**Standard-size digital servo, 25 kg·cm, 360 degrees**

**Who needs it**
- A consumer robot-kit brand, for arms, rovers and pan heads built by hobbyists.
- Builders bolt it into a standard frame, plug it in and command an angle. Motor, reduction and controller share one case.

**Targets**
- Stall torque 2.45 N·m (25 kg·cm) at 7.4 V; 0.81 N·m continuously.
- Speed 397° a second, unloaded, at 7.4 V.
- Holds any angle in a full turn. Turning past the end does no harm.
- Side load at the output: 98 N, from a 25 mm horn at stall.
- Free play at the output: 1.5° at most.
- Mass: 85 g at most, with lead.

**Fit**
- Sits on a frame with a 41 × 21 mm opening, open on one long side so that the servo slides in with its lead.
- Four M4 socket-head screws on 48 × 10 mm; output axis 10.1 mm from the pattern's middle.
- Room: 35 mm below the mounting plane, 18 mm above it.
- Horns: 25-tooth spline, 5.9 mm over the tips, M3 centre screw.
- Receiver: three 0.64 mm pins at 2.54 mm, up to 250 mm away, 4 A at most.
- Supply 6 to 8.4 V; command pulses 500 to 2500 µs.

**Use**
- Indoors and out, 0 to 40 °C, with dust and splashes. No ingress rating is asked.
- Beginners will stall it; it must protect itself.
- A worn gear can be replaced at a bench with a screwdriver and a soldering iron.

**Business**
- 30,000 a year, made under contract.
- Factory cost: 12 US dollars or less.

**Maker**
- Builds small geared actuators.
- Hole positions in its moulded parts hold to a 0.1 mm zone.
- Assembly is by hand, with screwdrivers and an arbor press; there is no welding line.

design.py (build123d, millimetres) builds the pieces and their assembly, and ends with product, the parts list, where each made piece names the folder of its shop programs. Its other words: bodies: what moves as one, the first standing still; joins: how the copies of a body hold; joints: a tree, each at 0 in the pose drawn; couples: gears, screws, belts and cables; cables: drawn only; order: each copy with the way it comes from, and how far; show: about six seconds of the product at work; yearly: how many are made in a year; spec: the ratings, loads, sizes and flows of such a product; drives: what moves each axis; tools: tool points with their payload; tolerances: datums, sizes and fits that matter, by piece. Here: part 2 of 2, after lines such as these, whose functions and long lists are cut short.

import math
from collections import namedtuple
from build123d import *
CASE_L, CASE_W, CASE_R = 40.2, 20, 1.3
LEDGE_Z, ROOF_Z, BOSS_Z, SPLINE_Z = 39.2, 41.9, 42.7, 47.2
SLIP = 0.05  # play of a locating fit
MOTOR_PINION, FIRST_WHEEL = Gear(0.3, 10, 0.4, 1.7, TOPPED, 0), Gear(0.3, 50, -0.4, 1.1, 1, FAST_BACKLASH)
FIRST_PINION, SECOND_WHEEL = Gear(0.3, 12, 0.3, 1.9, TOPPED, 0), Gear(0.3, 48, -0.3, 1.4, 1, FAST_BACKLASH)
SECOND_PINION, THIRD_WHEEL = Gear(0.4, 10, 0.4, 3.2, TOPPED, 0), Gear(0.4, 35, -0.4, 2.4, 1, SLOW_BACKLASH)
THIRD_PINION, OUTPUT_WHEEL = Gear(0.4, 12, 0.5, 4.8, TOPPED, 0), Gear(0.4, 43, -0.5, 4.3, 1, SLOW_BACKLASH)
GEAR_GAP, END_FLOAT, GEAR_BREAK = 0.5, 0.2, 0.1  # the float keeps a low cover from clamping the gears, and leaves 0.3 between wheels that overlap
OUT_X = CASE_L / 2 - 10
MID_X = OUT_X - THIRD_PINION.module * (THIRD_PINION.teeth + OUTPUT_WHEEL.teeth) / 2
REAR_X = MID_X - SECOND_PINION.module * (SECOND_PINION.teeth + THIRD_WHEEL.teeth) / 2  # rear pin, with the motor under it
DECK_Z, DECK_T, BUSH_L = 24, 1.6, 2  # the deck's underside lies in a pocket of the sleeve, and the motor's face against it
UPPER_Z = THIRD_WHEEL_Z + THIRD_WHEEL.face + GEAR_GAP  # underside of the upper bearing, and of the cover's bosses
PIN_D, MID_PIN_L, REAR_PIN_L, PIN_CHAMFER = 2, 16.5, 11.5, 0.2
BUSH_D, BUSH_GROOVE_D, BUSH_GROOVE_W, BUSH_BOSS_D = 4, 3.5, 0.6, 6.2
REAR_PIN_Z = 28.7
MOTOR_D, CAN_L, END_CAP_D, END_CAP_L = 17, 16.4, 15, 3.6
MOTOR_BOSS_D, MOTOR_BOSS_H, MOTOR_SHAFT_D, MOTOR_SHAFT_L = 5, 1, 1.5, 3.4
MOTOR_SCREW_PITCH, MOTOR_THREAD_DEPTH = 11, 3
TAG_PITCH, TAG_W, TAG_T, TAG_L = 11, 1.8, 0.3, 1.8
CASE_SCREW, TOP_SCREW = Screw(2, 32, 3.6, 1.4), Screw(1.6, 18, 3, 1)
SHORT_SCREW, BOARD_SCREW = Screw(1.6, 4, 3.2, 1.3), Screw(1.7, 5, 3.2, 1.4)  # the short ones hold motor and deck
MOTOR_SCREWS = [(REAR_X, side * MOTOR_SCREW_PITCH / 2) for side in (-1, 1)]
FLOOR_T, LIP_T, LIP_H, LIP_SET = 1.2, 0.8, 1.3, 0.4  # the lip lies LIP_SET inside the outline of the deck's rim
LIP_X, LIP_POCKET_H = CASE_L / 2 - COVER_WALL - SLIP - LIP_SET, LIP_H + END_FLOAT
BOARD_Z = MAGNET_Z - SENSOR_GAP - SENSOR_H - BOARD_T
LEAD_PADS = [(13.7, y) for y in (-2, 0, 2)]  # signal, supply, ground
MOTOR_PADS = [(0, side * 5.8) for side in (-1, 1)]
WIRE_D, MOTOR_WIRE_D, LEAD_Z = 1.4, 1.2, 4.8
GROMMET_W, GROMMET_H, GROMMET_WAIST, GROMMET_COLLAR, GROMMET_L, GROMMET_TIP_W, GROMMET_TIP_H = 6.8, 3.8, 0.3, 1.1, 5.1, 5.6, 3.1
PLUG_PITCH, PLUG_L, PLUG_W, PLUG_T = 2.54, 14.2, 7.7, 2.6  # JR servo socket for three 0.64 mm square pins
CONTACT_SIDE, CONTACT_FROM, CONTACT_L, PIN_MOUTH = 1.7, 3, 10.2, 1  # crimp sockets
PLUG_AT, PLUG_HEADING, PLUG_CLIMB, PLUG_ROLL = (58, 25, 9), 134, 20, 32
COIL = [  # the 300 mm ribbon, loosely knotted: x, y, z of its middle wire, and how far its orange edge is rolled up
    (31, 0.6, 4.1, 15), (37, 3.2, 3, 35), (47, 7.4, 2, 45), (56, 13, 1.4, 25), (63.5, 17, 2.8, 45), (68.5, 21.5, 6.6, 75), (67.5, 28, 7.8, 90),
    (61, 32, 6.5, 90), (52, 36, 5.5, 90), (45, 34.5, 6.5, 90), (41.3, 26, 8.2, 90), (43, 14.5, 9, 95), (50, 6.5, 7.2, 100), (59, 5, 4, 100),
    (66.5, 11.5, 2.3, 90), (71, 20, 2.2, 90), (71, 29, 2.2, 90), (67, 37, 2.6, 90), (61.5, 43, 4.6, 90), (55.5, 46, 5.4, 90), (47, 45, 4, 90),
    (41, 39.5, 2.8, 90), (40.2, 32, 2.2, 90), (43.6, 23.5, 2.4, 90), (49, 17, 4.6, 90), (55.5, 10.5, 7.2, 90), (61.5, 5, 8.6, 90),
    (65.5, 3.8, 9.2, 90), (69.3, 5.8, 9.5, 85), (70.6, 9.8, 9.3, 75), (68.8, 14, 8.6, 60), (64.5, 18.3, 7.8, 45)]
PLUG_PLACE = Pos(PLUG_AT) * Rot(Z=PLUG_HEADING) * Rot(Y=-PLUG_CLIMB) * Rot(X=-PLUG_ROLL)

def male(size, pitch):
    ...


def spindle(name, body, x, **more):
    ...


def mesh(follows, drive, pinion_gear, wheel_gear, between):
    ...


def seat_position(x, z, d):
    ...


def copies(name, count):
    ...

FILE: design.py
def lead_wire(k, finish):
    """Wire k of the ribbon (-1 signal, 0 supply, 1 ground), from its pad through grommet and coil to its contact."""
    pad_x, pad_y = LEAD_PADS[k + 1]
    y, along = k * WIRE_D, Vector(1, 0, 0)
    inner_x = LIP_X - LIP_T
    bend, bulge = inner_x - pad_x, 1 - math.sqrt(0.5)
    route = [(Vector(pad_x, pad_y, z), Vector(BELOW)) for z in (BOARD_Z, LEAD_Z + bend)]
    route += [(Vector(pad_x + bulge * bend, (pad_y + y) / 2, LEAD_Z + bulge * bend), Vector(1, (y - pad_y) / math.pi, -1).normalized())]
    route += [(Vector(x, y, LEAD_Z), along) for x in (inner_x, CASE_L / 2 + GROMMET_L)]
    middle = [Vector(CASE_L / 2 + GROMMET_L, 0, LEAD_Z), *(Vector(row[:3]) for row in COIL), Vector(PLUG_AT)]
    for before, here, after, row in zip(middle, middle[1:], middle[2:], COIL):
        way = ((here - before).normalized() + (after - here).normalized()).normalized()
        left = Vector(0, 0, 1).cross(way).normalized()
        roll = math.radians(row[3])
        route.append((here + (left * math.cos(roll) - way.cross(left) * math.sin(roll)) * y, way))
    route += [((PLUG_PLACE * Pos(x, k * PLUG_PITCH, 0)).position, Plane(PLUG_PLACE).x_dir) for x in (0, CONTACT_FROM)]
    return {"d": WIRE_D, "finish": finish, "through": [["case", list(at), list(way)] for at, way in route]}


def motor_wire(pad):
    """From its pad down into the tray, and under the sleeve's web and the end cap to the motor's tag."""
    y, z = math.copysign(TAG_PITCH / 2, pad[1]), DECK_Z - CAN_L - END_CAP_L - TAG_L / 2
    bend = 3.2 * MOTOR_WIRE_D
    route = [([*pad, BOARD_Z], BELOW), ([*pad, z + bend], BELOW), ([pad[0] - bend, y, z], [-1, 0, 0]), ([REAR_X + TAG_T / 2, y, z], [-1, 0, 0])]
    return {"d": MOTOR_WIRE_D, "finish": "#e02a1e plastic", "through": [["case", at, way] for at, way in route]}


ABOVE, BELOW = [0, 0, 1], [0, 0, -1]
MOTOR = "brushed iron-core DC motor 17 x 20, 7.4 V, 16600 rpm, 3.7 A and 15 mN m stalled"
UPPER_BEARING, LOWER_BEARING = "open ball bearing 618/6, 6 x 13 x 3.5, C0 440 N", "open ball bearing 618/5, 5 x 11 x 3, C0 280 N"
PLUG = "JR servo plug, 3 crimp sockets at 2.54 mm, 8.4 V 4 A"
GEAR_STEEL = {"material": "case-hardening steel 16MnCr5", "finish": "steel"}
NYLON = {"material": "PA6-GF30", "finish": "#1e1e20 plastic"}
NITRILE = {"material": "rubber NBR", "finish": "black rubber"}

product = {
    "name": "25 kg cm 360 degree digital servo",
    "yearly": 30000,
    "pieces": {
        "Top cover": {"folder": "top_cover", **NYLON},
        "Gear deck": {"folder": "gear_deck", **NYLON},
        "Bottom cover": {"folder": "bottom_cover", **NYLON},
        "Sleeve": {"folder": "sleeve", "material": "aluminium 6063-T6", "finish": "#f0304e anodised aluminium"},
        "Label": {"folder": "label", "material": "PET", "finish": "#707072 plastic"},
        "Grommet": {"folder": "grommet", **NITRILE},
        "Motor pinion": {"folder": "motor_pinion", "material": "alloy steel 42CrMo4", "finish": "steel"},
        "First wheel": {"folder": "first_wheel", **GEAR_STEEL},
        "First pinion": {"folder": "first_pinion", **GEAR_STEEL},
        "Second wheel": {"folder": "second_wheel", **GEAR_STEEL},
        "Second pinion": {"folder": "second_pinion", **GEAR_STEEL},
        "Third wheel": {"folder": "third_wheel", **GEAR_STEEL},
        "Third pinion": {"folder": "third_pinion", **GEAR_STEEL},
        "Output gear": {"folder": "output_gear", **GEAR_STEEL},
        "Middle pin": {"folder": "middle_pin", "material": "bearing steel 100Cr6", "finish": "steel"},
        "Rear pin": {"folder": "rear_pin", "material": "bearing steel 100Cr6", "finish": "steel"},
        "Pin bush": {"folder": "pin_bush", "material": "phosphor bronze", "finish": "bronze"},
        "Magnet carrier": {"folder": "magnet_carrier", **NYLON},
        "Board": {"folder": "board", "material": "FR4", "finish": "green plastic"},
        "Motor": {"bought": MOTOR, "material": "steel", "finish": "zinc steel", "grams": 13,
                  "threads": [{"male": False, "d": SHORT_SCREW.d, "pitch": 0.35, "from": [0, y, 0], "to": [0, y, -MOTOR_THREAD_DEPTH]} for _, y in MOTOR_SCREWS]},
        "Rotor": {"bought": MOTOR, "material": "steel", "finish": "copper", "grams": 6},
        "Upper inner ring": {"bought": UPPER_BEARING, "material": "steel", "finish": "steel", "grams": 0.55},
        "Upper outer ring": {"bought": UPPER_BEARING, "material": "steel", "finish": "steel", "grams": 1.35},
        "Lower inner ring": {"bought": LOWER_BEARING, "material": "steel", "finish": "steel", "grams": 0.35},
        "Lower outer ring": {"bought": LOWER_BEARING, "material": "steel", "finish": "steel", "grams": 0.85},
        "Magnet": {"bought": "NdFeB disc magnet 6 x 2.5, magnetised across its diameter", "material": "steel", "finish": "nickel", "grams": 0.53},
        "Shaft seal": {"bought": "O-ring 5.8 x 0.8 NBR", **NITRILE},
        "Cover ring": {"bought": "O-ring 31 x 0.6 NBR", **NITRILE},
        "Case screw": {"bought": "thread-forming pan head screw 2 x 32, cross recess, black zinc", "material": "steel", "finish": "blackened steel",
                       "threads": male(CASE_SCREW, -0.6)},
        "Top screw": {"bought": "pan head screw M1.6 x 18, cross recess, nickel plated, with locking patch and sealing coat under the head",
                      "material": "steel", "finish": "nickel", "threads": male(TOP_SCREW, 0.35)},
        # These four are set with threadlocker, for which no join is listed
        "Motor screw": {"bought": "ISO7045 M1.6x4"},
        "Deck screw": {"bought": "ISO7045 M1.6x4"},
        "Board screw": {"bought": "TAPPING 1.7x5"},
        "Plug": {"bought": PLUG, "material": "PA6", "finish": "#262628 plastic", "grams": 0.3},
        "Contact": {"bought": PLUG, "material": "brass", "finish": "nickel", "grams": 0.07},
    },
    "bodies": {
        "case": ["Gear deck-1"],
        "output": ["Output gear-1", "Upper inner ring-1", "Lower inner ring-1", "Shaft seal-1", "Magnet carrier-1", "Magnet-1"],
        "third gear": ["Third wheel-1", "Third pinion-1"],
        "second gear": ["Second wheel-1", "Second pinion-1"],
        "first gear": ["First wheel-1", "First pinion-1"],
        "rotor": ["Rotor-1", "Motor pinion-1"],
    },
    "joins": [
        ["Motor pinion-1", "Rotor-1", "press"],
        ["First pinion-1", "First wheel-1", "press"],
        ["Second pinion-1", "Second wheel-1", "press"],
        ["Third pinion-1", "Third wheel-1", "press"],
        ["Gear deck-1", "Pin bush-1", "overmould"],
        ["Top cover-1", "Pin bush-2", "overmould"],
        ["Upper inner ring-1", "Output gear-1", "press"],
        ["Magnet carrier-1", "Output gear-1", "press"],
        ["Motor-1", "Sleeve-1", "glue"],  # heat-conducting silicone: 2.8 W at rated torque warm the sleeve 36 K and the winding 70 K
        ["Magnet-1", "Magnet carrier-1", "glue"],
        ["Label-1", "Top cover-1", "glue"],
    ],
    "joints": [
        spindle("output", "output", OUT_X, range=[-180, 180]),  # the controller's range: the gears have no stop
        spindle("third gear", "third gear", MID_X),
        spindle("second gear", "second gear", REAR_X),
        spindle("first gear", "first gear", MID_X),
        spindle("rotor", "rotor", REAR_X),
    ],
    # Meshes, pins and bearings run in synthetic grease with MoS2 (friction 0.1, 76% efficient), which is not listed as a piece
    "couples": [
        mesh("third gear", "output", THIRD_PINION, OUTPUT_WHEEL, ["Third pinion-1", "Output gear-1"]),
        mesh("second gear", "third gear", SECOND_PINION, THIRD_WHEEL, ["Second pinion-1", "Third wheel-1"]),
        mesh("first gear", "second gear", FIRST_PINION, SECOND_WHEEL, ["First pinion-1", "Second wheel-1"]),
        mesh("rotor", "first gear", MOTOR_PINION, FIRST_WHEEL, ["Motor pinion-1", "First wheel-1"]),
    ],
    "drives": [{"joint": "output", "by": ["Motor-1", "Rotor-1"], "rated": 0.81, "peak": 2.45, "speed": 397, "brake": False}],
    "tools": [{"on": "Output gear-1", "at": [OUT_X, 0, SPLINE_Z], "payload_kg": 3.3}],  # what a 25 mm horn lifts at rated torque, taken on the bare spline
    # Supply: 6 to 8.4 V (7.4 nominal) from the receiver's plug, 3.5 A at stall, over the red and brown 22 AWG wires to pads J1.
    # Logic: 3.3 V from the board's regulator, for controller and angle sensor: about 6 mA at rest and 12 mA at work.
    # Motor: a bridge of four MOSFETs on the board, over two red 24 AWG wires from pads M1 to the motor's tags.
    # Overload: the controller reads a 20 milliohm shunt under the bridge and a thermistor beside the motor's seat. It limits the current to 4 A,
    # falls back to the rated 1.2 A after 2 s of stall, and switches off at 80 C.
    # Command: 500 to 2500 us pulses on the orange wire, through a resistor to the controller, whose firmware is left out
    # Angle sensor: on the board under the magnet, with no cable. There is no brake and no stop button: pulling the plug stops it.
    "cables": [
        lead_wire(-1, "#ff9a28 plastic"),
        lead_wire(0, "#ee3a2c plastic"),
        lead_wire(1, "#6e3632 plastic"),
        *[motor_wire(pad) for pad in MOTOR_PADS],
    ],
    "order": [
        {"put": ["Sleeve-1"]},
        # Deck and top cover are moulded round their bushes, not pushed over them
        {"group": "deck", "steps": [
            {"put": ["Pin bush-1"]},
            {"put": ["Gear deck-1"], "from": BELOW, "travel": 10},
            {"put": ["Lower inner ring-1", "Lower outer ring-1"], "from": ABOVE, "travel": 8}]},
        {"put": ["@deck"], "from": ABOVE, "travel": 20},
        {"group": "first gear", "steps": [{"put": ["First wheel-1"]}, {"put": ["First pinion-1"], "from": ABOVE, "travel": 5}]},
        {"put": ["@first gear"], "path": [[0, 0, 0.2], [2.5, 0, 0], [0, 0, 15]]},  # down into the tray, and under the tower's head
        {"put": ["Middle pin-1", "Rear pin-1"], "from": ABOVE, "travel": 20},
        {"put": copies("Deck screw", 2), "from": ABOVE, "travel": 20},
        {"group": "motor", "steps": [{"put": ["Motor-1", "Rotor-1"]}, {"put": ["Motor pinion-1"], "from": ABOVE, "travel": 5}]},
        {"put": ["@motor"], "from": BELOW, "travel": 25},
        {"put": copies("Motor screw", 2), "from": ABOVE, "travel": 20},
        {"group": "second gear", "steps": [{"put": ["Second wheel-1"]}, {"put": ["Second pinion-1"], "from": ABOVE, "travel": 5}]},
        {"put": ["@second gear"], "from": ABOVE, "travel": 20},
        # The upper bearing is pressed on by its inner ring while the bare shaft stands on an anvil. The third gear slides in under it, and the two go in, and lift out, together.
        {"group": "third gear", "steps": [{"put": ["Third wheel-1"]}, {"put": ["Third pinion-1"], "from": BELOW, "travel": 5}]},
        {"group": "output", "steps": [
            {"put": ["Output gear-1"]},
            {"put": ["Upper inner ring-1", "Upper outer ring-1"], "from": ABOVE, "travel": 12},
            {"put": ["Shaft seal-1"], "from": ABOVE, "travel": 8},
            {"put": ["@third gear"], "from": [-1, 0, 0], "travel": 10}]},
        {"put": ["@output"], "from": ABOVE, "travel": 25},
        {"put": ["Cover ring-1"], "from": ABOVE, "travel": 25},
        {"group": "top cover", "steps": [{"put": ["Pin bush-2"]}, {"put": ["Top cover-1"], "from": ABOVE, "travel": 15}]},
        {"put": ["@top cover"], "from": ABOVE, "travel": 25},
        {"put": copies("Top screw", 2), "from": ABOVE, "travel": 25},
        {"group": "magnet", "steps": [{"put": ["Magnet carrier-1"]}, {"put": ["Magnet-1"], "from": BELOW, "travel": 5}]},
        {"put": ["@magnet"], "from": BELOW, "travel": 25},
        # Lead and motor wires are soldered to the board on the bench, so it comes with the grommet; the motor's tags are soldered once it is in.
        # The bottom cover slides over the grommet's neck, and comes off without pulling on a wire.
        {"put": ["Board-1", "Grommet-1"], "from": BELOW, "travel": 20},
        {"put": copies("Board screw", 2), "from": BELOW, "travel": 20},
        {"put": ["Bottom cover-1"], "from": BELOW, "travel": 10},
        {"put": copies("Case screw", 4), "from": BELOW, "travel": 40},
        {"put": ["Label-1"], "from": ABOVE, "travel": 10},
        {"put": ["Plug-1", *copies("Contact", 3)], "from": ABOVE, "travel": 20},
    ],
    "show": [
        {"move": {"output": 90}, "seconds": 0.8},
        {"move": {"output": -90}, "seconds": 1.2},
        {"move": {"output": 180}, "seconds": 1.4},
        {"move": {"output": -180}, "seconds": 1.8},
        {"move": {"output": 0}, "seconds": 1},
    ],
    "tolerances": {
        "Top cover": {"features": [seat_position(MID_X, UPPER_Z + BUSH_L + GEAR_GAP, PIN_D), seat_position(REAR_X, UPPER_Z + BUSH_L, PIN_D)]},
        "Gear deck": {"features": [seat_position(MID_X, DECK_Z + GEAR_GAP, BUSH_D), seat_position(REAR_X, REAR_PIN_Z + GEAR_GAP, PIN_D),
                                   seat_position(REAR_X, DECK_Z + GEAR_GAP, MOTOR_BOSS_D + SLIP)]},
        "Motor pinion": {"features": [{"at": [0, 0, MOTOR_PINION.face / 2], "size": "H6"}]},  # the broached bore, which grips the motor's shaft
    },
    "spec": {
        "grams": 67,
        "volts": 7.4,
        "mates": [["Top cover-1", "holes 48 x 10"], ["Output gear-1", "M3"]],
        "loads": [{"joint": "output", "newton_metres": 2.45}, {"on": "Output gear-1", "newtons": 98, "way": [0, 1, 0], "at": [OUT_X, 0, SPLINE_Z]}],  # stall, on a 25 mm horn
    },
}
